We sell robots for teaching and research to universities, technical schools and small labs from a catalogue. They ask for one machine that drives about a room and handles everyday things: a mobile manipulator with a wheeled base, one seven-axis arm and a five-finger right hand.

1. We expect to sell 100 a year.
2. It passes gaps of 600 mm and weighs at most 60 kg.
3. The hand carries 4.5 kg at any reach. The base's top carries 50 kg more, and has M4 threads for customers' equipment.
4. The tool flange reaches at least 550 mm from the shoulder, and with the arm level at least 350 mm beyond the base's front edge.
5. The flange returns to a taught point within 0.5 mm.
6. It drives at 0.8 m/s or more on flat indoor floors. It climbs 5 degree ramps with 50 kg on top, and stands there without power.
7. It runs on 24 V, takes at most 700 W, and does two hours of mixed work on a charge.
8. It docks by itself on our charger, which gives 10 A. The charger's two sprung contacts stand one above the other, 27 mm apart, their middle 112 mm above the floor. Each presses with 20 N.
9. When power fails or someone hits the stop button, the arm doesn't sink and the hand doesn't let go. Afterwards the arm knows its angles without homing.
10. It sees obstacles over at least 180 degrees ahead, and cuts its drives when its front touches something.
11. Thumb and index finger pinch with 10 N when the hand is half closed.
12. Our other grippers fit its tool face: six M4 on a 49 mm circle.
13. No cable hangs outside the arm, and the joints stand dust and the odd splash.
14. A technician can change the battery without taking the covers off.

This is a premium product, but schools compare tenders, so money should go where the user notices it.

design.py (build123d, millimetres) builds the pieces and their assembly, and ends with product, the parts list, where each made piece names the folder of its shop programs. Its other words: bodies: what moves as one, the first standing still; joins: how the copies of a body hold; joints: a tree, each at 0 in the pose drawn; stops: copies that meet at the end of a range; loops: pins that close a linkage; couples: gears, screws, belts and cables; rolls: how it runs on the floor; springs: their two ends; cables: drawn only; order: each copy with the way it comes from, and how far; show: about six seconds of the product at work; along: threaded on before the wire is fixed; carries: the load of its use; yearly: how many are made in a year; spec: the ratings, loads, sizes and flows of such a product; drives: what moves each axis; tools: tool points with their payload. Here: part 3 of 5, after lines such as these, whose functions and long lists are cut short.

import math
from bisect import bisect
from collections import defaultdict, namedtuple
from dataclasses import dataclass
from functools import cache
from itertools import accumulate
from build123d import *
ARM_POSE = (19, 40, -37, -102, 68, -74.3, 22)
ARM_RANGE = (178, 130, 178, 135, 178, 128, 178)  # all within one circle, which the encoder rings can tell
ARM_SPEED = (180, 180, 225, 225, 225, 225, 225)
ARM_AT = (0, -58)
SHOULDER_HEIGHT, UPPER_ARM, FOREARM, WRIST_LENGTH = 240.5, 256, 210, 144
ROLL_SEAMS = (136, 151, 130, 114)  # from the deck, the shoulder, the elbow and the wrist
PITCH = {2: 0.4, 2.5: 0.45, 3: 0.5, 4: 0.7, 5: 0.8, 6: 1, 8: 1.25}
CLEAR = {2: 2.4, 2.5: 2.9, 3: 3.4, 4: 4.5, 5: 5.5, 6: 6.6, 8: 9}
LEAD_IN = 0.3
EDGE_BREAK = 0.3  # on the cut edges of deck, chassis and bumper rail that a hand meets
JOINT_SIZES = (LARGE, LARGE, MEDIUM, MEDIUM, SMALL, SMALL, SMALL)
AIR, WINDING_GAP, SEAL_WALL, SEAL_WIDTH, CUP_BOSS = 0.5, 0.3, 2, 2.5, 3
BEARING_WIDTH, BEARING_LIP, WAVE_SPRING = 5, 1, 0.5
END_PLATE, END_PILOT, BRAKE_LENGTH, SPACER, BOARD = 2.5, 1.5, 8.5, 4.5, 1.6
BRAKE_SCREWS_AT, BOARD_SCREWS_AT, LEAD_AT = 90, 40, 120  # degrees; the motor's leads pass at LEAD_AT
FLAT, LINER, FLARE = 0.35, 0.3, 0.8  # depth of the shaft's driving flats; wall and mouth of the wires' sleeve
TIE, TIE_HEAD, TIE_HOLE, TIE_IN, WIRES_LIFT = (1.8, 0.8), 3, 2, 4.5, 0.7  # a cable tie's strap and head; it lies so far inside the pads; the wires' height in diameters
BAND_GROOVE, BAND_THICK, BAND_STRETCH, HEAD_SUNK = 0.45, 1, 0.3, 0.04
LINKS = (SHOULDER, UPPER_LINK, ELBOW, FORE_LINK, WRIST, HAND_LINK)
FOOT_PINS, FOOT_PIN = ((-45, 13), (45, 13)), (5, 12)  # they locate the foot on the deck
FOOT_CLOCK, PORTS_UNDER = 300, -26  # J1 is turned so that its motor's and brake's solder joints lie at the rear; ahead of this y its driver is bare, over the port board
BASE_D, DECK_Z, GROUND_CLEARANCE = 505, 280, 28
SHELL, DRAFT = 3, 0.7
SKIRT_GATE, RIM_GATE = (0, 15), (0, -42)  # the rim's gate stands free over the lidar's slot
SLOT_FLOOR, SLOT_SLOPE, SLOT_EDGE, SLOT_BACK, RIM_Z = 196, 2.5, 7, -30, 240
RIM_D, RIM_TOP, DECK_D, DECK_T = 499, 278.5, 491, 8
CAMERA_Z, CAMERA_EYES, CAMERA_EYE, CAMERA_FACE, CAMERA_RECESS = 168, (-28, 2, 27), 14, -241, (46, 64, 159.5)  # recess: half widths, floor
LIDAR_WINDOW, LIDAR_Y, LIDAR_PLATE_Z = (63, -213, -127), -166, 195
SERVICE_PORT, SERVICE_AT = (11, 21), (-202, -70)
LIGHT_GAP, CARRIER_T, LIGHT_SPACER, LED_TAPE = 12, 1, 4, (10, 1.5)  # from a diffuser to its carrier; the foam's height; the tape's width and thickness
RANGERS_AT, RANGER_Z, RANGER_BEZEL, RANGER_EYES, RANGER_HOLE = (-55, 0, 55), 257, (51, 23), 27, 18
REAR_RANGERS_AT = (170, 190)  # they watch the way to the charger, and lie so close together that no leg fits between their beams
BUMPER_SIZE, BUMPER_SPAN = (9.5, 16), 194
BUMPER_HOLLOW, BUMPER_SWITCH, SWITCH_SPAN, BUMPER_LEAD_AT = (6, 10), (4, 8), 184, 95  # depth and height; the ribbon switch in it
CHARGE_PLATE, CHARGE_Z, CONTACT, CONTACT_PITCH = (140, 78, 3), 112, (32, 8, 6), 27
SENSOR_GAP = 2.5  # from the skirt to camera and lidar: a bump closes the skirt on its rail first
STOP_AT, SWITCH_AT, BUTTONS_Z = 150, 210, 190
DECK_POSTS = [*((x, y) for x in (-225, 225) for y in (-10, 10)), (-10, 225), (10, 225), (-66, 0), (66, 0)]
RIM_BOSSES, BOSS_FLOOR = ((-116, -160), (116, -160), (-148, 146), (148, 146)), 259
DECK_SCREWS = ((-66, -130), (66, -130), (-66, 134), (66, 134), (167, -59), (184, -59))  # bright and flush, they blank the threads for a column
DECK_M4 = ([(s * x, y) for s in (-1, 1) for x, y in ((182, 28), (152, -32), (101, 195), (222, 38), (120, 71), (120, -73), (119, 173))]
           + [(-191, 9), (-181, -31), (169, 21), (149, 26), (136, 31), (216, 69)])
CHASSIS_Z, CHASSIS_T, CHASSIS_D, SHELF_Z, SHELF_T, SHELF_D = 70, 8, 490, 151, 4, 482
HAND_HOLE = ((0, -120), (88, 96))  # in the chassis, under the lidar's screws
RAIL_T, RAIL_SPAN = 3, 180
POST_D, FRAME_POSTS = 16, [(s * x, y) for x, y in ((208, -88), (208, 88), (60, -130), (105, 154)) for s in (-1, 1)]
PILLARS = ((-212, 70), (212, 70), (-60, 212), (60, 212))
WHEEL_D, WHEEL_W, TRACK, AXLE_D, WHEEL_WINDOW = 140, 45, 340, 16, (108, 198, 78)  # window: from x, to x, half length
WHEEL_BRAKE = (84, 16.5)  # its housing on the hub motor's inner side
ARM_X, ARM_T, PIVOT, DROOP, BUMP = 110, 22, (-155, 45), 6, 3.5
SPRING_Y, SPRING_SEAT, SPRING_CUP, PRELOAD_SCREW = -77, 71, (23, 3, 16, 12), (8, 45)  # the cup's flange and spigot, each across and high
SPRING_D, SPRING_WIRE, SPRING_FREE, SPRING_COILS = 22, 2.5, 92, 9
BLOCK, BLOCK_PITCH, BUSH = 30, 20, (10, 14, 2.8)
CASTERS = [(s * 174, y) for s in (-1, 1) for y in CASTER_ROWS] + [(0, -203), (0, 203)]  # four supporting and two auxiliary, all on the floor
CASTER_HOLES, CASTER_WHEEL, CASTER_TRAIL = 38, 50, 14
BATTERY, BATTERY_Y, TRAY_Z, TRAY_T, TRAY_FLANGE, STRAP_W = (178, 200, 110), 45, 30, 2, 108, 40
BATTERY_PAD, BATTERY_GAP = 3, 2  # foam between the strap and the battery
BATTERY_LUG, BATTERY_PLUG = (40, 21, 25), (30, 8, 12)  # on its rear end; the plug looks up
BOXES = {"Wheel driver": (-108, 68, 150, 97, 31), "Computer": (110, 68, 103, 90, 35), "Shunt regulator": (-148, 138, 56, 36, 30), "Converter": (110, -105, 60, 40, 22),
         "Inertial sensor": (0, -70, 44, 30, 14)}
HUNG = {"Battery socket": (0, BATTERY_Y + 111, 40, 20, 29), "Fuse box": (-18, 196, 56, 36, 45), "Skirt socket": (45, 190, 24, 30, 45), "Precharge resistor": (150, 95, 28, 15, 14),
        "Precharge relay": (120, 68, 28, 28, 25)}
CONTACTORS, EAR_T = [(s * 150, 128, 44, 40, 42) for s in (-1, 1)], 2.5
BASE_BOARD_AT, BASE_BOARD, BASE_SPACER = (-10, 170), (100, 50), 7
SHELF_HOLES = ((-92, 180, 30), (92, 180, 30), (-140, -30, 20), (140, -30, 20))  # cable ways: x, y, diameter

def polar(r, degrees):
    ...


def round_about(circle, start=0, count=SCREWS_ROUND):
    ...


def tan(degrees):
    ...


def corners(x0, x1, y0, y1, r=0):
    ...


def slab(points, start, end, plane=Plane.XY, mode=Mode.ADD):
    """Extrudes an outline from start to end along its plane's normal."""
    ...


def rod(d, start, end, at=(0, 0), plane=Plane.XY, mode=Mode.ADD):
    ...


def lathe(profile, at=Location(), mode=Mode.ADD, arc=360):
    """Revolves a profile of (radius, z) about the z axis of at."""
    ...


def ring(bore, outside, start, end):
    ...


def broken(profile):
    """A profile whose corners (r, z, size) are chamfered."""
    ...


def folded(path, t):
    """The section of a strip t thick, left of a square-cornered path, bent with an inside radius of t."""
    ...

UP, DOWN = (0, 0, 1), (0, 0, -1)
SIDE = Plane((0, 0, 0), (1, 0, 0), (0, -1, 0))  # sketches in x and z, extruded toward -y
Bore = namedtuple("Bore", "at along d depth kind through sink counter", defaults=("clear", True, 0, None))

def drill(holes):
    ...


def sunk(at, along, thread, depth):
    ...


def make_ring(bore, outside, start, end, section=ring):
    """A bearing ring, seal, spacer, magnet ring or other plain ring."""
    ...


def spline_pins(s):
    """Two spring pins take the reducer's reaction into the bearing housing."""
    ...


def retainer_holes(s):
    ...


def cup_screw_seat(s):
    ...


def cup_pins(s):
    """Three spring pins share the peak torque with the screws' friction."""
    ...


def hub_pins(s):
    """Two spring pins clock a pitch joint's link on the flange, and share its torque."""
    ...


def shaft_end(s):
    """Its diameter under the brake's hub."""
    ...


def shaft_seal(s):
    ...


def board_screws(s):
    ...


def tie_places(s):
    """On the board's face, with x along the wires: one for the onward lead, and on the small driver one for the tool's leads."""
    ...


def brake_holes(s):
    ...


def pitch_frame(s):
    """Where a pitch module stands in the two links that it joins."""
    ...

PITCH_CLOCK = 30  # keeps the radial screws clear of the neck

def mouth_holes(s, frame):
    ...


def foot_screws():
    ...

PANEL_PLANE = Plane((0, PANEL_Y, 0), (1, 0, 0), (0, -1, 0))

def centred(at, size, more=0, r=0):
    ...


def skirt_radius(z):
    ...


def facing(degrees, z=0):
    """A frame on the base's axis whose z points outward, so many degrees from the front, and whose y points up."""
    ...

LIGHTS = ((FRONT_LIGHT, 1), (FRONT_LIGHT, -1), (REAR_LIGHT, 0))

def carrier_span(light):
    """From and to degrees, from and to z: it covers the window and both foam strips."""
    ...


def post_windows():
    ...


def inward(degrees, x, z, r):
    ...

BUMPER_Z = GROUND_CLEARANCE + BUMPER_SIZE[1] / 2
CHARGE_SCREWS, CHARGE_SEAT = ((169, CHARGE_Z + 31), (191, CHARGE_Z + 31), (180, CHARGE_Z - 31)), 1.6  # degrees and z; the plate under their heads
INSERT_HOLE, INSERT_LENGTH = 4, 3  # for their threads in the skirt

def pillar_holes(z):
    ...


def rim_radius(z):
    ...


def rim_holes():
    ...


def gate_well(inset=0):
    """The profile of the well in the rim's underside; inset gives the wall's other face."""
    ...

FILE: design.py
@cache
def rim_moulding():
    floor, under, r = RIM_Z + SHELL, DECK_Z - DECK_T, rim_radius
    with BuildPart() as rim:
        lathe([(0, RIM_Z), (r(RIM_Z), RIM_Z, 4), (r(RIM_TOP), RIM_TOP), (r(RIM_TOP) - 1.2, RIM_TOP + 1), (r(RIM_TOP) - SHELL, RIM_TOP + 1), (r(floor) - SHELL, floor, 1.5), (0, floor)])
        lathe(gate_well(SHELL), Pos(*SKIRT_GATE))
        lathe(gate_well(), Pos(*SKIRT_GATE), Mode.SUBTRACT)
        for at in RIM_BOSSES:
            lathe([(0, floor), (4.5, floor), (3.7, under), (0, under)], Pos(*at))
            lathe([(0, RIM_Z), (2.8, RIM_Z), (2.4, BOSS_FLOOR), (1.35, BOSS_FLOOR), (1.5, under), (0, under)], Pos(*at), Mode.SUBTRACT)
        for window in post_windows():
            slab(window, RIM_Z, floor, mode=Mode.SUBTRACT)
        drill(pillar_holes(floor))
    return rim.part


@cache
def make_rim():
    with BuildPart() as rim:
        add(rim_moulding())
        drill(rim_holes())
    return rim.part


@cache
def make_ranger():
    """A twin-eye ultrasonic unit, as it sits at the rim's front."""
    front, r = Plane(facing(0, RANGER_Z)), rim_radius
    with BuildPart() as ranger:
        lathe([(r(RIM_Z), RIM_Z), (r(RIM_Z) + 1.5, RIM_Z), (r(RIM_TOP) + 1.5, RIM_TOP), (r(RIM_TOP), RIM_TOP)], Rot(0, 0, -100), arc=20)
        slab(centred((0, 0), RANGER_BEZEL, r=RANGER_BEZEL[1] / 2 - 0.1), 200, 300, front, Mode.INTERSECT)
        for x in (-RANGER_EYES / 2, RANGER_EYES / 2):
            eye = front.location * Pos(x, 0, r(RANGER_Z))
            lathe([(0, -16), (RANGER_HOLE / 2 - 0.1, -16), (RANGER_HOLE / 2 - 0.1, 1.8), (0, 1.8)], eye)
            for d in (3, 7, 11):  # the grille
                lathe(ring(d, d + 2, 1.2, 2), eye, Mode.SUBTRACT)
    return ranger.part


@cache
def bumper_hollow():
    """It runs out straight at both ends, so that the mould's slide draws to the rear."""
    r, low, top = BASE_D / 2 + BUMPER_HOLLOW[0], BUMPER_Z - BUMPER_HOLLOW[1] / 2, BUMPER_Z + BUMPER_HOLLOW[1] / 2
    with BuildPart() as hollow:
        lathe([(0, low), (r, low, 4), (r, top, 4), (0, top)], Rot(0, 0, 180), arc=180)
        slab(corners(-r, r, low, top, 4), -60, 0, SIDE)
    return hollow.part


@cache
def make_bumper():
    """A soft hollow section, which closes the ribbon switch after 2 mm."""
    proud, high = BUMPER_SIZE
    low, top = GROUND_CLEARANCE, GROUND_CLEARANCE + high
    with BuildPart() as bumper:
        lathe([(skirt_radius(low), low), (BASE_D / 2 + proud, low, 7.5), (BASE_D / 2 + proud, top, 7.5), (skirt_radius(top), top)], Rot(0, 0, -90 - BUMPER_SPAN / 2), arc=BUMPER_SPAN)
        add(bumper_hollow(), mode=Mode.SUBTRACT)
    return bumper.part


@cache
def make_bumper_switch():
    thick, high = BUMPER_SWITCH
    low, top, r = BUMPER_Z - high / 2, BUMPER_Z + high / 2, skirt_radius(BUMPER_Z) + thick
    with BuildPart() as ribbon:
        lathe([(skirt_radius(low), low), (r, low, 2), (r, top, 2), (skirt_radius(top), top)], Rot(0, 0, -90 - SWITCH_SPAN / 2), arc=SWITCH_SPAN)
    return ribbon.part


@cache
def rail_strip():
    with BuildPart() as strip:
        lathe(ring(CHASSIS_D, CHASSIS_D + 2 * RAIL_T, GROUND_CLEARANCE, CHASSIS_Z + CHASSIS_T), Rot(0, 0, 90 - RAIL_SPAN / 2), arc=RAIL_SPAN)
    return strip.part


def make_bumper_rail():
    """Welded round the chassis' front edge, it backs the skirt behind the bumper."""
    with BuildPart() as rail:
        add(rail_strip())
        chamfer(rail.faces().sort_by(Axis.Z)[0].edges().filter_by(GeomType.CIRCLE), EDGE_BREAK)
    return rail.part


CONTACT_SEAT = round(skirt_radius(CHARGE_Z) + 1.6, 1)


@cache
def make_charge_plate():
    wide, high, thick = CHARGE_PLATE
    back, low, top = Plane(facing(180, CHARGE_Z)), CHARGE_Z - high, CHARGE_Z + high
    with BuildPart() as plate:
        lathe([(skirt_radius(low), low), (skirt_radius(low) + thick, low), (skirt_radius(top) + thick, top), (skirt_radius(top), top)], Rot(0, 0, 60), arc=60)
        slab(centred((0, 0), (wide, high), r=14), 200, 300, back, Mode.INTERSECT)
        for y in (-CONTACT_PITCH / 2, CONTACT_PITCH / 2):
            slab(centred((0, y), CONTACT, 0.2), CONTACT_SEAT, 300, back, Mode.SUBTRACT)
            rod(10, CONTACT_SEAT - 3, CONTACT_SEAT - 0.5, (0, y), back)
            rod(CLEAR[4], 240, 300, (0, y), back, Mode.SUBTRACT)
        drill([Bore(*inward(a, 0, z, skirt_radius(z) + thick), CLEAR[3], thick + 0.5, counter=(6.4, thick - CHARGE_SEAT)) for a, z in CHARGE_SCREWS])
    return plate.part


def contact_holes():
    return [Bore((0, 0, 0), UP, 4, CONTACT[2], "tap")]


@cache
def make_contact():
    with BuildPart() as contact:
        slab(centred((0, 0), CONTACT), 0, CONTACT[2])
        drill(contact_holes())
    return contact.part


@cache
def make_stop_button():
    with BuildPart() as button:
        lathe([(0, -34), (11, -34), (11, SHELL), (14.5, SHELL), (14.5, SHELL + 2), (8, SHELL + 2), (8, SHELL + 6), (16, SHELL + 6), (16, SHELL + 11, 3), (0, SHELL + 11.5)])
    return button.part


# ================================================================ Base: deck and frame
def blanked_holes():
    return [sunk((x, y, DECK_T), DOWN, 4, DECK_T)._replace(d=4, kind="tap") for x, y in DECK_SCREWS]


def deck_holes():
    down = lambda points, d, **more: [Bore((x, y, DECK_T), DOWN, d, DECK_T, **more) for x, y in points]
    return (down(DECK_POSTS, CLEAR[5], counter=(9.5, 5)) + down(RIM_BOSSES, 4, counter=(8, 3.5)) + blanked_holes() + down(DECK_M4, 4, kind="tap", sink=4 + 2 * EDGE_BREAK)
            + down([(x + ARM_AT[0], y + ARM_AT[1]) for x, y in foot_screws()], 6, kind="tap") + down([(x + ARM_AT[0], y + ARM_AT[1]) for x, y in FOOT_PINS], FOOT_PIN[0]))


@cache
def deck_blank():
    with BuildPart() as deck:
        rod(DECK_D, 0, DECK_T)
        rod(30, 0, DECK_T, ARM_AT, mode=Mode.SUBTRACT)
    return deck.part


@cache
def make_deck():
    with BuildPart() as deck:
        add(deck_blank())
        drill([hole for hole in deck_holes() if hole.counter])
        chamfer(deck.faces().sort_by(Axis.Z)[-1].edges(), EDGE_BREAK)
        drill([hole for hole in deck_holes() if not hole.counter])
    return deck.part


def spread(at, dx, dy):
    return [(at[0] + s * dx / 2, at[1] + t * dy / 2) for s in (-1, 1) for t in (-1, 1)]


BLOCK_X = ARM_X - BUSH[2] - 0.1 - BLOCK / 2
BLOCK_SCREWS = [p for s in (-1, 1) for p in spread((s * BLOCK_X, PIVOT[0]), BLOCK_PITCH, BLOCK_PITCH)]
CASTER_SCREWS = [p for at in CASTERS for p in spread(at, CASTER_HOLES, CASTER_HOLES)]
TRAY_SCREWS, STRAP_SCREWS = spread((0, 0), 2 * TRAY_FLANGE - 14, 140), [(s * (TRAY_FLANGE - 7), 0) for s in (-1, 1)]
TRAY_HALF, STRAP_Z = BATTERY[0] / 2 + 1 + TRAY_T, TRAY_Z + TRAY_T + BATTERY[2] + BATTERY_GAP


def chassis_holes():
    return ([Bore((x, y, CHASSIS_T), DOWN, 5, CHASSIS_T, "tap") for x, y in CASTER_SCREWS + [(x, y + BATTERY_Y) for x, y in TRAY_SCREWS + STRAP_SCREWS]]
            + [Bore((x, y, CHASSIS_T), DOWN, CLEAR[5], CHASSIS_T) for x, y in FRAME_POSTS + BLOCK_SCREWS])


@cache
def chassis_blank():
    """Each wheel's window runs on ahead for the spring, and there its edge stops the rising arm."""
    (inner, outer, half), slot = WHEEL_WINDOW, ARM_X + ARM_T + 4
    window = [(inner, BUMP_EDGE, 1.5), (slot, BUMP_EDGE, 1.5), (slot, -half, 2), (outer, -half, 2), (outer, half, 2), (inner, half, 2)]
    with BuildPart() as chassis:
        rod(CHASSIS_D, 0, CHASSIS_T)
        slab(centred((0, BATTERY_Y), (2 * TRAY_HALF + 6, BATTERY[1] + 4), r=2), 0, CHASSIS_T, mode=Mode.SUBTRACT)
        slab(centred((0, BATTERY_Y + (BATTERY[1] + BATTERY_LUG[1]) / 2), BATTERY_LUG, 2, 2), 0, CHASSIS_T, mode=Mode.SUBTRACT)
        for s in (-1, 1):
            slab([(s * x, y, r) for x, y, r in window], 0, CHASSIS_T, mode=Mode.SUBTRACT)
        slab(centred(*HAND_HOLE, r=10), 0, CHASSIS_T, mode=Mode.SUBTRACT)
    return chassis.part


@cache
def make_chassis():
    with BuildPart() as chassis:
        add(chassis_blank())
        chamfer(chassis.faces().sort_by(Axis.Z)[0].edges(), EDGE_BREAK)
        drill(chassis_holes())
    return chassis.part


SPRINGS = [(s * (ARM_X + ARM_T / 2), SPRING_Y) for s in (-1, 1)]
LIDAR_PILLARS = spread((0, sum(LIDAR_WINDOW[1:]) / 2), 48, 72)
LIDAR_SCREWS, CAMERA_SCREWS = [(s * 20, LIDAR_Y + s * 20) for s in (-1, 1)], [(s * 25, CAMERA_FACE + 16) for s in (-1, 1)]
BASE_BOARD_SCREWS = spread(BASE_BOARD_AT, BASE_BOARD[0] - 9, BASE_BOARD[1] - 9)
SERVICE_SCREW = (SERVICE_AT[0] + 14, SERVICE_AT[1])


def box_screws(box):
    return [(box[0] + s * (box[2] / 2 + 5), box[1]) for s in (-1, 1)]


BOX_SCREWS = [SERVICE_SCREW, *(p for box in BOXES.values() for p in box_screws(box))]
HUNG_SCREWS = [p for box in (*HUNG.values(), *CONTACTORS) for p in box_screws(box)]


def guide_holes():
    return [sunk((x, y, SHELF_T), DOWN, 5, SHELF_T) for x, y in SPRINGS]


def shelf_holes():
    return guide_holes() + [Bore((x, y, SHELF_T), DOWN, d, SHELF_T, "tap") for d, points in ((4, BOX_SCREWS + HUNG_SCREWS), (3, BASE_BOARD_SCREWS)) for x, y in points]


@cache
def shelf_blank():
    with BuildPart() as shelf:
        rod(SHELF_D, 0, SHELF_T)
        drill([Bore((x, y, SHELF_T), DOWN, CLEAR[5], SHELF_T) for x, y in (*FRAME_POSTS, *DECK_POSTS, *PILLARS)]
              + [Bore((x, y, SHELF_T), DOWN, CLEAR[3], SHELF_T) for x, y in LIDAR_PILLARS + CAMERA_SCREWS] + [Bore((x, y, SHELF_T), DOWN, d, SHELF_T) for x, y, d in SHELF_HOLES])
    return shelf.part


@cache
def make_cable_bush(d, plate):
    """It snaps into a plate, and keeps the cables off its edge."""
    r = d / 2 - 0.05
    with BuildPart() as bush:
        lathe([(r - 1, -2), (r - 0.2, -2), (r + 0.45, -0.05), (r, -0.05), (r, plate), (r + 1.2, plate), (r + 1.2, plate + 1, 0.4), (r - 1, plate + 1, 0.5)])
    return bush.part


@cache
def make_shelf():
    with BuildPart() as shelf:
        add(shelf_blank())
        drill(shelf_holes())
    return shelf.part


SHELF_TOP, CHASSIS_TOP = SHELF_Z + SHELF_T, CHASSIS_Z + CHASSIS_T
POSTS = {"Frame post": SHELF_Z - CHASSIS_TOP, "Deck post": DECK_Z - DECK_T - SHELF_TOP, "Skirt post": RIM_Z - SHELL - SHELF_TOP, "Spring guide": 30}


def post_profile(length):
    r = POST_D / 2
    return broken([(0, 0), (r, 0, 0.5), (r, length, 0.5), (0, length)])


def post_holes(length):
    return [Bore((0, 0, z), way, 5, 12, "tap", False) for z, way in ((length, DOWN), (0, UP))[:1 + (length > 50)]]


@cache
def make_post(length):
    with BuildPart() as post:
        lathe(post_profile(length))
        drill(post_holes(length))
    return post.part


AXLE_Z, ARM_NOSE, NOSE_R, ARM_TAIL, ARM_TOP = WHEEL_D / 2, 35, 2, 22, 90
# The arm's back is flat. Ahead of the pivot it meets the chassis when the wheel hangs, and behind it the window's edge when the wheel is up.
ARM_BACK = round(PIVOT[1] + NOSE_R + (CHASSIS_Z - NOSE_R - PIVOT[1]) / polar(1, DROOP)[0] - (ARM_NOSE - NOSE_R) * tan(DROOP), 2)
BUMP_EDGE = round(PIVOT[0] + (CHASSIS_Z - PIVOT[1] - (ARM_BACK - PIVOT[1]) / polar(1, BUMP)[0]) / tan(BUMP), 1)
ARM_OUTLINE = [(PIVOT[0] - ARM_NOSE, ARM_BACK, NOSE_R), (PIVOT[0] - ARM_NOSE, 56, 6), (PIVOT[0] - 12, PIVOT[1] - 14, 12), (ARM_TAIL, AXLE_Z - 17, 14), (ARM_TAIL, ARM_TOP, 8),
               (-28, ARM_TOP, 20), (-56, ARM_BACK, 10)]  # y, z
AXLE_FLAT, AXLE_SCREWS = 7, (-5, 5)
CUP_THREAD = 10  # the preload screw's length in its cup


def swing_arm_holes():
    return ([Bore((ARM_T / 2, y, z), (-1, 0, 0), d, ARM_T, "ream") for y, z, d in ((*PIVOT, BUSH[1]), (0, AXLE_Z, AXLE_D))]
            + [Bore((0, SPRING_Y, ARM_BACK), DOWN, PRELOAD_SCREW[0], 26, "tap")] + [Bore((x, 0, ARM_TOP), DOWN, 6, ARM_TOP - AXLE_Z - AXLE_D / 2 + 1, "tap") for x in AXLE_SCREWS])


@cache
def make_swing_arm():
    with BuildPart() as arm:
        slab(ARM_OUTLINE, -ARM_T / 2, ARM_T / 2, Plane.YZ)
        drill(swing_arm_holes())
    return arm.part


BLOCK_H = 38


def block_holes():
    return [Bore((-BLOCK / 2, 0, CHASSIS_Z - PIVOT[1]), (1, 0, 0), 8, BLOCK, "tap")] + [Bore((x, y, 0), UP, 5, 10, "tap", False) for x, y in spread((0, 0), BLOCK_PITCH, BLOCK_PITCH)]


@cache
def make_pivot_block():
    with BuildPart() as block:
        slab(centred((0, 0), (BLOCK, BLOCK)), 0, BLOCK_H)
        drill(block_holes())
    return block.part


def bush_profile():
    bore, outside, flange = BUSH
    return broken([(bore / 2 + 0.02, ARM_T, LEAD_IN), (outside / 2 + 0.02, ARM_T, 0.5), (outside / 2 + 0.02, 0), (10, 0), (10, -flange, LEAD_IN), (bore / 2 + 0.02, -flange, LEAD_IN)])


@cache
def make_bush():
    with BuildPart() as bush:
        lathe(bush_profile())
    return bush.part


@cache
def make_shoulder_screw():
    """ISO 7379, 10 x 25 with M8."""
    with BuildPart() as screw:
        lathe([(0, -38), (3.3, -38), (4, -37.3), (4, -25), (5, -25), (5, 0), (8, 0), (8, 7), (0, 7)])
        slab(round_about(5.8), 3, 7, mode=Mode.SUBTRACT)
    return screw.part


def spring_cup_profile():
    across, flange, spigot, high = SPRING_CUP
    return broken([(0, 0), (across / 2, 0, 0.5), (across / 2, flange, 0.5), (spigot / 2, flange), (spigot / 2, flange + high, 1), (0, flange + high)])


def spring_cup_holes():
    return [Bore((0, 0, 0), UP, PRELOAD_SCREW[0], SPRING_CUP[1] + SPRING_CUP[3], "tap")]


@cache
def make_spring_cup():
    """It is locked on the preload screw with high-strength thread locker. The screw has a nylon patch along its thread, which keeps the setting."""
    with BuildPart() as cup:
        lathe(spring_cup_profile())
        drill(spring_cup_holes())
    return cup.part


def make_wheel_spring():
    return make_ring(SPRING_D - 2 * SPRING_WIRE, SPRING_D, 0, SHELF_Z - SPRING_SEAT)


WHEEL_GAP = TRACK / 2 - ARM_X - ARM_T  # from the arm's face to the wheel's middle


@cache
def make_hub_stator():
    with BuildPart() as stator:
        lathe(broken([(0, AIR - WHEEL_GAP), *((WHEEL_BRAKE[0] / 2, z + AIR - WHEEL_GAP, 1) for z in (0, WHEEL_BRAKE[1])), (0, WHEEL_BRAKE[1] + AIR - WHEEL_GAP)]))
        lathe([(0, -WHEEL_GAP - ARM_T), (AXLE_D / 2 - 0.02, -WHEEL_GAP - ARM_T), (AXLE_D / 2 - 0.02, -WHEEL_GAP), (11, -WHEEL_GAP), (11, -13), (48, -13), (48, 13), (11, 13), (11, 18), (0, 18)])
        slab(corners(-10, 10, AXLE_FLAT, 10), -WHEEL_GAP - ARM_T, -WHEEL_GAP, mode=Mode.SUBTRACT)
    return stator.part


@cache
def make_hub_wheel():
    r, half = WHEEL_D / 2, WHEEL_W / 2
    with BuildPart() as wheel:
        lathe([(11.05, -half + 2), (52, -half + 2), (54, -half), (r, -half, 8), (r, half, 8), (54, half), (52, half - 2), (0, half - 2), (0, 18.2), (11.05, 18.2), (11.05, 13.2), (48.5, 13.2), (48.5, -13.2), (11.05, -13.2)])
    return wheel.part


CASTER_PLATE, CASTER_RACE = 3, 8.5  # below the chassis


@cache
def make_caster_plate():
    with BuildPart() as plate:
        slab(centred((0, 0), (50, 50), r=4), -CASTER_PLATE, 0)
        lathe([(0, -CASTER_PLATE), (17, -CASTER_PLATE), (17, -CASTER_RACE + 0.05), (4, -CASTER_RACE + 0.05), (4, -CASTER_RACE - 3.05), (7, -CASTER_RACE - 3.05), (7, -CASTER_RACE - 5), (0, -CASTER_RACE - 5)])
        drill([Bore((x, y, 0), DOWN, CLEAR[5], CASTER_PLATE) for x, y in spread((0, 0), CASTER_HOLES, CASTER_HOLES)])
    return plate.part


@cache
def make_caster_fork():
    top, y, z = -CASTER_RACE - 1, CASTER_TRAIL, CASTER_WHEEL / 2 - CHASSIS_Z
    with BuildPart() as fork:
        lathe(ring(8.1, 38, -CASTER_RACE - 3, -CASTER_RACE))
        for x in (-13, 10.2):
            slab([(-13, top), (13, top), (y + 8, z + 2), (y + 6, z - 7, 4), (y - 8, z - 7, 4)], x, x + 2.8, Plane.YZ)
        rod(6, -13, 13, (y, z), Plane.YZ)
    return fork.part


@cache
def make_caster_wheel():
    with BuildPart() as wheel:
        lathe([(3.03, -10), (CASTER_WHEEL / 2, -10, 4), (CASTER_WHEEL / 2, 10, 4), (3.03, 10)])
    return wheel.part


def tray_path():
    """It hangs under the chassis, and drops out with the battery."""
    flange = CHASSIS_Z - TRAY_T
    return [(-TRAY_FLANGE, flange), (-TRAY_HALF, flange), (-TRAY_HALF, TRAY_Z), (TRAY_HALF, TRAY_Z), (TRAY_HALF, flange), (TRAY_FLANGE, flange)]


def strap_path():
    foot, top, half = CHASSIS_TOP, STRAP_Z, TRAY_HALF - TRAY_T
    return [(-TRAY_FLANGE, foot), (-half, foot), (-half, top), (half, top), (half, foot), (TRAY_FLANGE, foot)]


@cache
def make_tray():
    with BuildPart() as tray:
        slab(folded(tray_path(), TRAY_T), -BATTERY[1] / 2 + 3, BATTERY[1] / 2 - 3, SIDE)
        drill([Bore((x, y, CHASSIS_Z), DOWN, CLEAR[5], TRAY_T) for x, y in TRAY_SCREWS])
    return tray.part


@cache
def make_strap():
    with BuildPart() as strap:
        slab(folded(strap_path(), TRAY_T), -STRAP_W / 2, STRAP_W / 2, SIDE)
        drill([Bore((x, y, CHASSIS_TOP), UP, CLEAR[5], TRAY_T) for x, y in STRAP_SCREWS])
    return strap.part


@cache
def make_battery_pad():
    with BuildPart() as pad:
        slab(centred((0, 0), (BATTERY[0] - 28, STRAP_W)), STRAP_Z - BATTERY_PAD, STRAP_Z)
    return pad.part


@cache
def make_battery():
    """Its plug enters the socket under the shelf as it is lifted in, so that it has no leads."""
    _, y, _, _, drop = HUNG["Battery socket"]
    top = SHELF_Z - drop - 1 - TRAY_Z - TRAY_T
    with BuildPart() as battery:
        slab(corners(-BATTERY[0] / 2, BATTERY[0] / 2, 0, BATTERY[2], 5), -BATTERY[1] / 2, BATTERY[1] / 2, SIDE)
        slab(centred((0, (BATTERY[1] + BATTERY_LUG[1]) / 2), BATTERY_LUG), top - BATTERY_LUG[2], top)
        slab(centred((0, y - BATTERY_Y), BATTERY_PLUG, r=2), top, top + BATTERY_PLUG[2])
        chamfer(battery.edges().filter_by_position(Axis.Z, top + BATTERY_PLUG[2] - 0.01, top + BATTERY_PLUG[2] + 0.01).filter_by_position(Axis.Y, BATTERY[1] / 2 + 1, BATTERY[1]), 1.5)
    return battery.part


@cache
def make_box(box):
    """A bought unit with two mounting ears; the large ones have cooling fins."""
    _, _, length, width, height = box
    with BuildPart() as unit:
        slab(centred((0, 0), (length + 20, min(width, 24)), r=3), 0, EAR_T)
        slab(centred((0, 0), (length, width), r=3), 0, height)
        for k in range(-4, 5) if length > 100 else ():
            slab(centred((0, 9 * k), (length, 5)), height - 6, height, mode=Mode.SUBTRACT)
        drill([Bore((x - box[0], 0, EAR_T), DOWN, CLEAR[4], EAR_T) for x, _ in box_screws(box)])
    return unit.part


@cache
def make_battery_socket():
    box = HUNG["Battery socket"]
    with BuildPart() as socket:
        add(make_box(box))
        slab(centred((0, 0), BATTERY_PLUG, 0.1, 2), box[4] - BATTERY_PLUG[2], box[4], mode=Mode.SUBTRACT)
    return socket.part


@cache
def make_base_board():
    with BuildPart() as board:
        slab(centred((0, 0), BASE_BOARD, r=3), 0, BOARD)
        drill([Bore((x - BASE_BOARD_AT[0], y - BASE_BOARD_AT[1], BOARD), DOWN, 3.2, BOARD) for x, y in BASE_BOARD_SCREWS])
    return board.part


LIDAR_PLATE_T = 2


@cache
def make_lidar_plate():
    with BuildPart() as plate:
        slab(corners(SENSOR_GAP - LIDAR_WINDOW[0] / 2, LIDAR_WINDOW[0] / 2 - SENSOR_GAP, LIDAR_WINDOW[1] + SENSOR_GAP, LIDAR_WINDOW[2] - SENSOR_GAP, 1.5), 0, LIDAR_PLATE_T)
        drill([Bore((x, y, 0), UP, CLEAR[3], LIDAR_PLATE_T) for x, y in LIDAR_PILLARS + LIDAR_SCREWS] + [Bore((0, LIDAR_Y, 0), UP, 12, LIDAR_PLATE_T)])
    return plate.part


def lidar_holes():
    return [Bore((x, y, 0), UP, 3, 6, "tap", False) for x, y in LIDAR_SCREWS]


@cache
def make_lidar():
    with BuildPart() as lidar:
        slab(centred((0, LIDAR_Y), (50, 50), r=5), 0, 9)
        lathe([(0, 9), (20, 9), (24, 26), (24, 39, 3), (0, 39)], Pos(0, LIDAR_Y))
        drill(lidar_holes())
    return lidar.part


def camera_holes():
    return [Bore((x, y, SHELF_TOP), UP, 3, 6, "tap", False) for x, y in CAMERA_SCREWS]


CAMERA_FRONT, CAMERA_DEPTH = CAMERA_FACE + SHELL + SENSOR_GAP + 0.5, 21


@cache
def make_camera():
    front = CAMERA_FRONT
    with BuildPart() as camera:
        slab(corners(-40, 40, front, front + CAMERA_DEPTH, 2), SHELF_TOP, 2 * CAMERA_Z - SHELF_TOP)
        for x in CAMERA_EYES:
            lathe([(0, -0.6), (3.5, -1.5), (5.5, -1.5), (6, 0), (0, 0)], Pos(x, front, CAMERA_Z) * SIDE.location, Mode.SUBTRACT)
        drill(camera_holes())
    return camera.part


@cache
def make_service_socket():
    with BuildPart() as socket:
        slab(centred(SERVICE_AT, SERVICE_PORT, 2, 1), 0, SLOT_FLOOR - SHELL - SHELF_TOP)
        slab(centred(SERVICE_SCREW, (16, 12), r=2), 0, EAR_T)
        slab(centred(SERVICE_AT, (5.5, 13)), 28, 50, mode=Mode.SUBTRACT)
        drill([Bore((*SERVICE_SCREW, EAR_T), DOWN, CLEAR[4], EAR_T)])
    return socket.part


# ================================================================ Where each copy stands, what holds it, and the order in which it goes in
PIECES, PLACES, BODIES = {}, defaultdict(list), defaultdict(list, base=[])
JOINS, JOINTS, LOOPS, COUPLES, DRIVES, STOPS, COILS, CABLES, ORDER = [], [], [], [], [], [], [], [], []
ALUMINIUM, WHITE, CHARCOAL, BLACK = "aluminium 6061-T6", "#eef0f4 paint", "#2c2d33 paint", "#232428 plastic"
SCREW_NAMES = {"ISO4762": "Cap screw M", "ISO7380": "Button screw M", "ISO10642": "Countersunk screw M", "ISO4026": "Set screw M", "TAPPING": "Tapping screw "}
HERE = Location()


def point(frame, *p):
    return [round(v, 4) for v in (frame * Pos(*p)).position]


def heading(frame, *v):
    return [round(c, 6) for c in (frame * Pos(*v)).position - frame.position]


def fit(name, entry, body, *places):
    PIECES[name] = entry
    copies = [f"{name}-{len(PLACES[name]) + k + 1}" for k in range(len(places))]
    PLACES[name] += places
    BODIES[body] += copies
    return copies


def made(name, material, finish, body, *places, **more):
    return fit(name, {"folder": name.lower().replace(" ", "_"), "material": material, "finish": finish, **more}, body, *places)


def bought(name, sold_as, finish, grams, body, *places, tapped=(), **more):
    threads = [{"male": False, "d": h.d, "pitch": PITCH[h.d], "from": list(h.at), "to": list(Vector(h.at) + Vector(h.along) * h.depth)} for h in tapped]
    return fit(name, {"bought": sold_as, "finish": finish, **({"grams": grams} if grams else {}), **({"threads": threads} if threads else {}), **more}, body, *places)


def put(steps, copies, frame, way, travel):
    steps.append({"put": copies, "from": heading(frame, *way), "travel": travel})
    return copies


def group(name, steps):
    ORDER.append({"group": name, "steps": steps})
    return ["@" + name]


def join(first, others, how):
    JOINS.extend([first[0], other, how] for other in others)


def screws(steps, kind, body, frame, seats, deep=2, bright=False):
    """Drives a screw (standard, thread, length) at each seat (point, direction); parallel ones share a step.
    Those in metal go in with medium thread locker. The joints' screws are of alloy steel, class 10.9 or 12.9."""
    standard, d, length = kind
    entry = {"bought": f"{standard} {'' if standard == 'TAPPING' else 'M'}{d}x{length}", **({"finish": "stainless steel"} if bright or d in (2, 3.5, 5) else {})}
    together = defaultdict(list)
    for at, way in seats:
        place = frame * Plane(at, z_dir=-Vector(way)).location
        together[tuple(heading(place, *UP))] += fit(f"{SCREW_NAMES[standard]}{d}x{length}", entry, body, place)
    steps += [{"put": copies, "from": list(way), "travel": length + deep} for way, copies in together.items()]


def spring_pin(d, length):
    return f"Spring pin {d}x{length}", {"bought": f"coiled spring pin ISO 8750 {d} x {length}", "finish": "stainless steel"}


def seats_of(holes):
    return [(Vector(h.at) + Vector(h.along) * (HEAD_SUNK if h.sink else h.counter[1] if h.counter else 0), h.along) for h in holes]


def level(points, z, way=DOWN):
    return [((x, y, z), way) for x, y in points]


def hinge(name, on, moves, frame, axis, span=None, **more):
    JOINTS.append({"name": name, "type": "hinge", "on": on, "moves": moves, "at": point(frame), "axis": heading(frame, *axis), **({"range": [round(v, 1) for v in span]} if span else {}), **more})


# ---------------------------------------------------------------- Running gear
def fit_wheel(side, label):
    arm_body, wheel_body, steps = f"{label} swing arm", f"{label} wheel", []
    arm_at, outward = Pos(side * (ARM_X + ARM_T / 2), 0, 0), (side, 0, 0)
    along = lambda x, y, z: Plane((side * x, y, z), (0, side, 0), outward).location
    arm = put(steps, made("Swing arm", ALUMINIUM, "aluminium", arm_body, arm_at), HERE, UP, 20)
    join(arm, put(steps, made("Pivot bush", "phosphor bronze", "bronze", arm_body, along(ARM_X, *PIVOT)), HERE, (-side, 0, 0), 30), "press")
    motor, hub = "hub servo motor 24 V 250 W with encoder and spring-applied brake of 5 N m, 140 mm tyre", along(TRACK / 2, 0, AXLE_Z)
    pair = bought("Hub motor stator", motor, "steel", 2000, arm_body, hub) + bought("Hub wheel", motor, "black rubber", 1400, wheel_body, hub)
    put(steps, pair, HERE, outward, 40)
    screws(steps, ("ISO4026", 6, 12), arm_body, arm_at, level([(x, 0) for x in AXLE_SCREWS], AXLE_Z + AXLE_FLAT + 12))
    cup_z = SPRING_SEAT - SPRING_CUP[1]
    screws(steps, ("ISO4026", *PRELOAD_SCREW), arm_body, arm_at, level([(0, SPRING_Y)], cup_z + CUP_THREAD - PRELOAD_SCREW[1], UP))
    put(steps, made("Spring cup", "free-cutting steel 11SMnPb30", "zinc steel", arm_body, arm_at * Pos(0, SPRING_Y, cup_z)), HERE, UP, 15)
    put(steps, made("Pivot block", "mild steel S235", "zinc steel", "base", Pos(side * BLOCK_X, PIVOT[0], CHASSIS_Z) * Rot(180, 0, 0)), HERE, (-side, 0, 0), 20)
    thread = [{"male": True, "d": 8, "pitch": PITCH[8], "from": [0, 0, -25], "to": [0, 0, -38]}]
    put(steps, bought("Shoulder screw", "shoulder screw ISO 7379 10 x 25 M8", "blackened steel", 30, "base", along(BLOCK_X + BLOCK / 2 + 25, *PIVOT), threads=thread), HERE, outward, 45)
    put(ORDER, group(f"{label} wheel unit", steps), HERE, DOWN, 120)
    screws(ORDER, ("ISO4762", 5, 16), "base", HERE, level([p for p in BLOCK_SCREWS if p[0] * side > 0], CHASSIS_TOP))
    spring = put(ORDER, made("Wheel spring", "spring steel", "zinc steel", "base", arm_at * Pos(0, SPRING_Y, SPRING_SEAT)), HERE, UP, 20)
    COILS.append({"copy": spring[0], "from": [arm_body, point(arm_at, 0, SPRING_Y, SPRING_SEAT)], "to": ["base", point(arm_at, 0, SPRING_Y, SHELF_Z)]})
    hinge(f"{label} suspension", "base", arm_body, arm_at * Pos(0, *PIVOT), (1, 0, 0), (-DROOP, BUMP))
    STOPS.extend({"joint": f"{label} suspension", "at": end, "between": [arm[0], "Chassis plate-1"]} for end in (-DROOP, BUMP))
    hinge(wheel_body, arm_body, wheel_body, Pos(side * TRACK / 2, 0, AXLE_Z), (1, 0, 0))
    DRIVES.append({"joint": wheel_body, "by": pair, "rated": 8, "peak": 24, "speed": round(math.degrees(1000 / AXLE_Z)), "brake": True})
    return [wheel_body, pair[1]]


def fit_casters():
    rolling, swivel = [], f"swivel caster, {CASTER_WHEEL} mm polyurethane wheel, {CHASSIS_Z} high, trail {CASTER_TRAIL}, 60 kg"
    for k, at in enumerate(CASTERS, 1):
        top, fork, wheel = Pos(*at, CHASSIS_Z), f"caster {k} fork", f"caster {k} wheel"
        axle = Pos(at[0], at[1] + CASTER_TRAIL, CASTER_WHEEL / 2) * Rot(0, 90, 0)
        unit = bought("Caster plate", swivel, "zinc steel", 85, "base", top) + bought("Caster fork", swivel, "zinc steel", 75, fork, top) + bought("Caster wheel", swivel, "grey plastic", 50, wheel, axle)
        put(ORDER, unit, HERE, DOWN, 20)
        hinge(f"caster {k} swivel", "base", fork, top * Pos(0, 0, -CASTER_RACE), UP)
        hinge(wheel, fork, wheel, axle, UP)
        rolling.append([wheel, unit[2]])
    screws(ORDER, ("ISO4762", 5, 10), "base", HERE, level(CASTER_SCREWS, CHASSIS_Z - CASTER_PLATE, UP))
    return rolling


# ---------------------------------------------------------------- Frame, electrics and shells
UNITS = {"Wheel driver": ("two-axis servo driver 24 V 2 x 15 A, CAN, two brake outputs of 1 A", "#2b2d31 paint", 450), "Computer": ("embedded computer 12 V 25 W, six cores, 8 GB", "aluminium", 400),
         "Contactor": ("DC contactor 60 A, 12 V coil, with mirror contact", "black plastic", 190), "Precharge resistor": ("wirewound resistor 10 ohm 25 W in a metal case", "aluminium", 15),
         "Precharge relay": ("force-guided relay 24 V 6 A, 12 V coil, one NO and one NC contact, in a flanged case", "black plastic", 35),
         "Fuse box": ("fuse box and terminal block 32 V, 50 A main, 30 A, 20 A, 5 A and 2 A fuses on its side", "black plastic", 90),
         "Shunt regulator": ("shunt regulator 24 V, clamps at 31 V, 300 W for 2 s", "aluminium", 90),
         "Battery socket": ("floating blind-mate battery socket 24 V, 50 A and 10 A contacts", "black plastic", 40),
         "Skirt socket": ("keyed socket block 24 V, twelve 5 A contacts and two of 15 A", "black plastic", 30),
         "Converter": ("DC converter 24 V to 12 V 60 W", "aluminium", 110), "Inertial sensor": ("inertial sensor 5 V, six axes", "black plastic", 30)}


def fit_posts(steps, name, points, z, way=UP):
    put(steps, made(name, "free-cutting steel 11SMnPb30", "zinc steel", "base", *(Pos(*at, z) for at in points)), HERE, way, 20)


def fit_bush(steps, plate, body, place, d):
    join(put(steps, bought(f"Cable bush {d}", f"snap-in cable bush for a {d} mm hole", "black plastic", d / 20, body, place, material="PA6"), place, UP, 10), plate, "snap")

def fit_shelf():
    steps, top = [], Pos(0, 0, SHELF_TOP)
    shelf = put(steps, made("Shelf", "mild steel S235", "#3a3c40 paint", "base", Pos(0, 0, SHELF_Z)), HERE, UP, 20)
    for x, y, d in SHELF_HOLES:
        fit_bush(steps, shelf, "base", Pos(x, y, SHELF_Z), d)
    fit_posts(steps, "Spring guide", SPRINGS, SHELF_Z - POSTS["Spring guide"], DOWN)
    screws(steps, ("ISO10642", 5, 12), "base", Pos(0, 0, SHELF_Z), seats_of(guide_holes()))
    for name, box in (*HUNG.items(), *(("Contactor", box) for box in CONTACTORS)):
        put(steps, bought(name, *UNITS[name], "base", Pos(*box[:2], SHELF_Z) * Rot(180, 0, 0)), HERE, DOWN, 50)
    screws(steps, ("ISO4762", 4, 6), "base", HERE, level(HUNG_SCREWS, SHELF_Z - EAR_T, UP))
    for name, box in BOXES.items():
        put(steps, bought(name, *UNITS[name], "base", top * Pos(*box[:2])), HERE, UP, 50)
    put(steps, bought("Service socket", "USB service socket 5 V on a bracket", "black plastic", 20, "base", top), HERE, UP, 20)
    screws(steps, ("ISO4762", 4, 6), "base", top, level(BOX_SCREWS, EAR_T))
    put(steps, bought("Base board spacer", "spacer 3.2 x 6 x 7", "brass", 1, "base", *(top * Pos(*at) for at in BASE_BOARD_SCREWS)), HERE, UP, 10)
    put(steps, made("Base board", "FR4", "green plastic", "base", top * Pos(*BASE_BOARD_AT, BASE_SPACER)), HERE, UP, 20)
    screws(steps, ("ISO4762", 3, 12), "base", top, level(BASE_BOARD_SCREWS, BASE_SPACER + BOARD))
    fit_posts(steps, "Deck post", DECK_POSTS, SHELF_TOP)
    fit_posts(steps, "Skirt post", PILLARS, SHELF_TOP)
    screws(steps, ("ISO4762", 5, 12), "base", HERE, level((*DECK_POSTS, *PILLARS), SHELF_Z, UP))
    put(steps, bought("Depth camera", "depth camera 5 V 2 W, 58 x 45 degrees, 0.35 to 2 m", "black plastic", 60, "base", HERE, tapped=camera_holes()), HERE, UP, 30)
    pillar = [Bore((0, 0, 0), UP, 3, LIDAR_PLATE_Z - SHELF_TOP)]
    put(steps, bought("Lidar pillar", "hexagon pillar M3 x 40", "brass", 6, "base", *(top * Pos(*at) for at in LIDAR_PILLARS), tapped=pillar), HERE, UP, 20)
    screws(steps, ("ISO4762", 3, 8), "base", HERE, level(LIDAR_PILLARS + CAMERA_SCREWS, SHELF_Z, UP))
    scanner = []
    put(scanner, made("Lidar plate", "aluminium 5052-H32", "#161618 paint", "base", Pos(0, 0, LIDAR_PLATE_Z)), HERE, UP, 10)
    put(scanner, bought("Lidar", "lidar 12 V 4 W, 10 m, 270 degrees", "#161618 plastic", 130, "base", Pos(0, 0, LIDAR_PLATE_Z + LIDAR_PLATE_T), tapped=lidar_holes()), HERE, UP, 10)
    screws(scanner, ("ISO7380", 3, 6), "base", HERE, level(LIDAR_SCREWS, LIDAR_PLATE_Z, UP))
    put(steps, group("scanner", scanner), HERE, UP, 30)
    screws(steps, ("ISO7380", 3, 6), "base", HERE, level(LIDAR_PILLARS, LIDAR_PLATE_Z + LIDAR_PLATE_T))
    put(ORDER, group("shelf", steps), HERE, UP, 60)
    screws(ORDER, ("ISO4762", 5, 12), "base", HERE, level(FRAME_POSTS, SHELF_TOP))


def on_skirt(degrees):
    """On the wall's inner face, pointing outward."""
    return facing(degrees, BUTTONS_Z) * Pos(0, 0, skirt_radius(BUTTONS_Z) - SHELL) * Rot(-DRAFT, 0, 0)


def fit_shells():
    steps, back = [], facing(180, CHARGE_Z)
    skirt = put(steps, made("Skirt", "ABS", "#f1f1f4 plastic", "base", HERE), HERE, UP, 20)
    for (light, side), name in zip(LIGHTS, ("Left", "Right", "Rear")):
        frame = facing((light[0] + light[1]) / 2 * (side or 1))
        strip = put(steps, made(f"{name} light strip", "acrylic", "#5cf6ee plastic" if side else "#cfd6dc plastic", "base", HERE), frame, UP, 30)
        join(strip, skirt, "glue")
        (first, last, low, high), kind, lamp = carrier_span(light), "Front" if side else "Rear", []
        at = Rot(0, 0, -first - last) if side < 0 else HERE
        carrier = put(lamp, made(f"{kind} light carrier", "aluminium 5052-H32", WHITE, "base", at), frame, UP, 10)
        tape = put(lamp, bought(f"{name} LED tape", "LED tape 12 V 4 W, 120 LEDs a metre, self-adhesive", "white plastic", 8, "base", at), frame, UP, 20)
        foam = put(lamp, bought(f"{kind} light spacer", f"white foam strip {LIGHT_SPACER} x {LIGHT_GAP}, adhesive on both edges", "white plastic", 1, "base",
                                at, at * Pos(0, 0, high - low - LIGHT_SPACER), material="foam"), frame, UP, 20)
        put(steps, group(f"{name.lower()} lamp", lamp), frame, DOWN, 30)
        join(carrier, tape + foam, "glue")
        join(skirt, foam, "glue")
    ribbon = bought("Bumper switch", "ribbon switch 8 x 4, self-adhesive, 24 V 0.1 A, closes at 3 N, with an 8k2 end resistor", "black rubber", 30, "base", HERE, material="rubber EPDM")
    join(skirt, put(steps, ribbon, HERE, DOWN, 30), "glue")
    bumper = made("Bumper", "rubber EPDM", "#2b2d33 rubber", "base", HERE)
    join(skirt, put(steps, bumper, HERE, (0, -1, 0), 60), "glue")
    walls = [facing(angle, z) * Pos(0, 0, skirt_radius(z)) for angle, z in CHARGE_SCREWS]
    for wall in walls:
        insert = bought("Insert M3", "knurled heat-set insert M3 x 3", "brass", 0.15, "base", wall * Pos(0, 0, -0.1), tapped=[Bore((0, 0, 0), DOWN, 3, INSERT_LENGTH, "tap")])
        join(skirt, put(steps, insert, wall, DOWN, 8), "press")
    for name, sold_as, finish, angle, d in (("Stop button", "emergency stop button 22 mm, low head, latching, two NC contacts 24 V 3 A", "red plastic", STOP_AT, 22),
                                            ("Main switch", "latching push button 16 mm, 24 V 5 A", "stainless steel", SWITCH_AT, 16)):
        frame, sag = on_skirt(angle), round((0.7 * d) ** 2 / BASE_D, 2)  # the nut's corners bear on the hollow wall
        thread = lambda male, start, end: [{"male": male, "d": d, "pitch": 1, "from": [0, 0, start], "to": [0, 0, end]}]
        put(steps, bought(name, sold_as, finish, 2 * d, "base", frame, threads=thread(True, SHELL, -12)), frame, UP, 45)
        put(steps, bought(name + " nut", f"panel nut M{d} x 1", "brass", round(d / 6), "base", frame * Pos(0, 0, -sag), threads=thread(False, 0, -3)), frame, DOWN, 40)
    put(ORDER, group("skirt", steps), HERE, UP, 260)
    steps, pads = [], [(0, y) for y in (-CONTACT_PITCH / 2, CONTACT_PITCH / 2)]
    put(steps, made("Charging plate", "PA12", "#f1f1f4 paint", "base", HERE), back, UP, 10)
    put(steps, made("Charging contact", "brass C360", "nickel", "base", *(back * Pos(*at, CONTACT_SEAT) for at in pads)), back, UP, 10)
    screws(steps, ("ISO7380", 4, 8), "base", back, level(pads, CONTACT_SEAT - 3, UP))
    put(ORDER, group("charging plate", steps), back, UP, 20)
    for wall in walls:
        screws(ORDER, ("ISO7380", 3, 8), "base", wall, level([(0, 0)], CHARGE_SEAT))
    steps = []
    rim = put(steps, made("Rim", "ABS", "#f1f1f4 plastic", "base", HERE), HERE, UP, 20)
    for angle in RANGERS_AT + REAR_RANGERS_AT:
        join(rim, put(steps, bought("Ultrasonic ranger", "ultrasonic ranger 3.3 V, twin transducers", "#8d8f92 plastic", 18, "base", Rot(0, 0, angle)), facing(angle), UP, 30), "glue")
    put(ORDER, group("rim", steps), HERE, UP, 50)
    screws(ORDER, ("ISO4762", 5, 16), "base", HERE, level(PILLARS, RIM_Z + SHELL))
    put(ORDER, made("Deck", ALUMINIUM, "#3b3d45 paint", "base", Pos(0, 0, DECK_Z - DECK_T)), HERE, UP, 20)
    screws(ORDER, ("ISO4762", 5, 12), "base", HERE, level(DECK_POSTS, DECK_Z - 5))
    screws(ORDER, ("TAPPING", 3.5, 16), "base", HERE, level(RIM_BOSSES, DECK_Z - 3.5))
    screws(ORDER, ("ISO10642", 4, 8), "base", Pos(0, 0, DECK_Z - DECK_T), seats_of(blanked_holes()), bright=True)


def fit_base():
    chassis = put(ORDER, made("Chassis plate", "mild steel S235", "#3a3c40 paint", "base", Pos(0, 0, CHASSIS_Z)), HERE, UP, 20)
    join(chassis, put(ORDER, made("Bumper rail", "mild steel S235", "#3a3c40 paint", "base", Rot(0, 0, 180)), HERE, DOWN, 50), "weld")
    rolling = [fit_wheel(-1, "right"), fit_wheel(1, "left")] + fit_casters()
    steps, bay = [], Pos(0, BATTERY_Y, 0)
    strap = put(steps, made("Battery strap", "steel DC01", "#3a3c40 paint", "base", bay), HERE, UP, 10)
    join(strap, put(steps, bought("Battery pad", "self-adhesive EPDM foam strip 40 x 3", "black rubber", 3, "base", bay, material="foam"), HERE, DOWN, 80), "glue")
    put(ORDER, group("strap", steps), HERE, UP, 20)
    screws(ORDER, ("ISO4762", 5, 8), "base", bay, level(STRAP_SCREWS, CHASSIS_TOP + TRAY_T))
    fit_posts(ORDER, "Frame post", FRAME_POSTS, CHASSIS_TOP)
    screws(ORDER, ("ISO4762", 5, 16), "base", HERE, level(FRAME_POSTS, CHASSIS_Z, UP))
    fit_shelf()
    fit_shells()
    steps, pack = [], "lithium battery pack 24 V 32 Ah with protection, thermistor, and a blind-mate plug with 50 A and diode-blocked 10 A charge contacts"
    put(steps, made("Battery tray", "steel DC01", "#3a3c40 paint", "base", bay), HERE, UP, 10)
    put(steps, bought("Battery", pack, "#27508f plastic", 6500, "base", bay * Pos(0, 0, TRAY_Z + TRAY_T)), HERE, UP, 50)
    put(ORDER, group("battery", steps), HERE, DOWN, 130)
    screws(ORDER, ("ISO4762", 5, 8), "base", bay, level(TRAY_SCREWS, CHASSIS_Z - TRAY_T, UP))
    return rolling


# ---------------------------------------------------------------- Arm
FOOT = Pos(*ARM_AT, DECK_Z)
PANEL = FOOT * PANEL_PLANE.location
FRAMES = list(accumulate((Pos(0, 0, reach) * (Rot(0, q, 0) if k % 2 else Rot(0, 0, q)) for k, (reach, q) in
                          enumerate(zip((SHOULDER_HEIGHT, 0, UPPER_ARM, 0, FOREARM, 0, ROLL_SEAMS[3]), ARM_POSE))), lambda a, b: a * b, initial=FOOT))
LINK_BODIES = ["base", *(f"link {k}" for k in range(1, 8))]
LINK_NAMES = ("Shoulder housing", "Upper arm", "Elbow housing", "Forearm", "Wrist housing", "Hand link")


def module_frames(k):
    """Where joint k's housing and its output stand; J1 is 0."""
    s, before, after = JOINT_SIZES[k], FRAMES[k], FRAMES[k + 1]
    if k % 2:
        return before * pitch_frame(s) * Rot(0, 0, PITCH_CLOCK), after * pitch_frame(s)
    return before * Pos(0, 0, ROLL_SEAMS[k // 2]) * Rot(0, 0, 180 if k else FOOT_CLOCK), after * Pos(0, 0, LINKS[k].end if k < 6 else 0)


def fit_module(k):
    s, (at, out), steps, rotor_steps, flange_steps = JOINT_SIZES[k], module_frames(k), [], [], []
    fixed, moving, rotor, n = LINK_BODIES[k], LINK_BODIES[k + 1], f"J{k + 1} rotor", JOINT_SIZES[k].name
    front, rear = (lambda copies: put(steps, copies, at, UP, 70)), (lambda copies: put(steps, copies, at, DOWN, 70))
    motor = f"frameless brushless motor {s.stator[0]} x {s.stator[2]}, 24 V, {s.motor_torque[0]} N m rated, {s.motor_torque[1]} N m peak"
    gear, roller = f"strain wave reducer, short cup set {s.spline[0]} x {s.cup[1]} to drawing, {s.ratio}:1, {s.torque[0]} N m rated, {s.torque[1]} N m peak", f"crossed roller bearing {s.roller_name}"
    brake, ball = f"spring-applied brake 24 V, {s.brake_hold} N m, {s.spline[0]} x {BRAKE_LENGTH}", f"BEARING {s.bearing[0]}"  # sealed on both sides, 2RS

    def ball_bearing(z):
        return bought(f"{n} bearing outer ring", ball, "steel", 0, moving if z > s.gear_end else fixed, at * Pos(0, 0, z)) + bought(f"{n} bearing inner ring", ball, "steel", 0, rotor, at * Pos(0, 0, z))

    housing = rear(made(f"{n} motor housing", ALUMINIUM, "aluminium", fixed, at))
    stator = rear(bought(f"{n} stator", motor, "copper", s.grams[0], fixed, at))
    shaft = put(rotor_steps, made(f"{n} motor shaft", "alloy steel 42CrMo4", "steel", rotor, at), at, UP, 10)
    magnets = put(rotor_steps, bought(f"{n} rotor", motor, "nickel", s.grams[1], rotor, at), at, DOWN, 50)
    rear(group(rotor, rotor_steps))
    rear_bearing = rear(ball_bearing(s.plate_front - BEARING_WIDTH))
    rear(bought(f"{n} wave spring", f"wave spring washer for bearing {s.bearing[0]}, 1.2 high when free", "steel", 0.5, fixed, at))
    rear(made(f"{n} end plate", ALUMINIUM, "aluminium", fixed, at))
    disc = rear(bought(f"{n} brake", brake, "blackened steel", s.grams[2], fixed, at, tapped=brake_holes(s)) + bought(f"{n} brake disc", brake, "steel", 8, rotor, at))[1:]
    screws(steps, ("ISO4762", s.screw, 16), fixed, at, level(round_about(s.circle, BRAKE_SCREWS_AT, 3), s.brake_end, UP))
    motor_ring = rear(bought(f"{n} motor encoder ring", f"absolute magnetic encoder ring, nonius 32/31, 1.5 mm poles, bore {shaft_end(s)}", "dark grey plastic", 4, rotor, at))
    inner_seal = front(bought(f"{n} shaft seal", "rotary shaft seal {} x {} x {}".format(*shaft_seal(s), SEAL_WIDTH), "black rubber", 1, fixed, at, material="rubber NBR"))
    wave = front(bought(f"{n} wave generator", gear, "steel", s.grams[5], rotor, at))
    front_bearing = front(ball_bearing(s.nose - BEARING_WIDTH))
    clamp = front(made(f"{n} cup clamp", "steel C45", "steel", moving, out))
    spline, cup = front(bought(f"{n} circular spline", gear, "steel", s.grams[3], fixed, at) + bought(f"{n} flexspline", gear, "steel", s.grams[4], moving, out))
    join([spline], front(fit(*spring_pin(*s.pin), fixed, *(at * Pos(*p) for p in spline_pins(s)))), "press")
    if s.has_keeper:
        front(made(f"{n} keeper ring", "alloy steel 42CrMo4", "steel", moving, out))
    front(made(f"{n} bearing housing", ALUMINIUM, "aluminium", fixed, at))
    front(bought(f"{n} roller outer ring", roller, "steel", round(0.6 * s.grams[6]), fixed, at) + bought(f"{n} roller inner ring", roller, "steel", round(0.4 * s.grams[6]), moving, out))
    retainer = front(made(f"{n} retainer", ALUMINIUM, "aluminium", fixed, at))
    screws(steps, ("ISO10642", s.screw, s.stack_screw), fixed, at, seats_of(retainer_holes(s)))
    seal = front(bought(f"{n} seal", f"rotary shaft seal {s.seal[0]} x {s.seal[1]} x {SEAL_WIDTH}", "black rubber", 2, fixed, at, material="rubber NBR"))
    flange = put(flange_steps, made(f"{n} output flange" if k % 2 else f"{n} roll flange", ALUMINIUM, "aluminium", moving, out), at, UP, 10)
    join(flange, put(flange_steps, fit(*spring_pin(*s.cup_pin), moving, *(out * Pos(*p) for p in cup_pins(s))), at, DOWN, 15), "press")
    if k % 2:
        join(flange, put(flange_steps, fit(*spring_pin(*s.pin), moving, *(out * Pos(*p) for p in hub_pins(s))), at, UP, 15), "press")
    front(group(f"J{k + 1} flange", flange_steps))
    tube = rear(made(f"{n} cable tube", ALUMINIUM, "aluminium", moving, out))
    screws(steps, ("ISO4762", *s.cup_screw[:2]), moving, out, level(round_about(s.cup_screw[2]), cup_screw_seat(s)))
    liner = front(bought(f"{n} liner", f"nylon sleeve {s.cable_tube - 2} x {LINER}, flared", "white plastic", 1, moving, out, material="PA6"))
    output_ring = rear(bought(f"{n} output encoder ring", f"magnetic encoder ring, two poles, bore {s.cable_tube}", "dark grey plastic", 2, moving, out))
    rear(bought("Driver spacer", f"spacer 2.7 x 4.5 x {SPACER}", "brass", 0.4, fixed, *(at * Pos(*p, s.board_front) for p in board_screws(s))))
    card, card_steps = at * Pos(0, 0, s.board_front) * Rot(180, 0, 0), []
    board = put(card_steps, made(f"{n} driver board", "FR4", "green plastic", fixed, card), card, UP, 10)
    for place in tie_places(s)[:1 + (k == 6)]:
        tie = bought(f"{n} cable tie", f"cable tie {TIE[0]} x 60, heat-stabilised", "black plastic", 0.05, fixed, card * place, material="PA6")
        card_steps.append({"put": tie, "in_place": "tied"})
        join(tie, board, "tie")
    rear(group(f"J{k + 1} driver", card_steps))
    screws(steps, ("ISO7380", 2.5, 12), fixed, at, level(board_screws(s), s.board_front - BOARD, UP))
    if k % 2 == 0:
        name, wires = ("Tool grommet", "six wires") if k == 6 else (f"{n} liner grommet", f"three {s.wire} mm wires")
        join(liner, front(bought(name, f"slit round grommet for {wires}", "black rubber", 0.2, moving, out, material="rubber EPDM")), "glue")
    join(housing, stator, "glue")
    join(shaft, magnets + motor_ring, "glue")
    join(housing, inner_seal, "press")
    join(shaft, wave + disc + front_bearing[1:] + rear_bearing[1:], "press")
    join(retainer, seal, "press")
    join(tube, flange + clamp + liner + output_ring, "glue")
    hinge(f"J{k + 1}", fixed, moving, at, UP, (-ARM_RANGE[k] - ARM_POSE[k], ARM_RANGE[k] - ARM_POSE[k]))
    hinge(rotor, fixed, rotor, at * Pos(0, 0, s.wall_end), UP)
    COUPLES.append({"follows": rotor, "drive": f"J{k + 1}", "ratio": -s.ratio, "between": [wave[0], cup], "unit": True})
    DRIVES.append({"joint": f"J{k + 1}", "by": stator + magnets, "rated": s.torque[0], "peak": s.torque[1], "speed": ARM_SPEED[k], "brake": True})
    put(ORDER, group(f"J{k + 1} module", steps), at, UP, 90)
    fasten(s, fixed, at)


def fasten(s, body, mouth):
    """A row of radial screws, and the band over them."""
    screws(ORDER, ("ISO10642", s.screw, 8), body, HERE, seats_of(mouth_holes(s, mouth)))
    ORDER.append({"put": made(f"{s.name} band", "rubber EPDM", "#141416 rubber", body, mouth * Pos(0, 0, -s.band_at)), "in_place": "opened"})
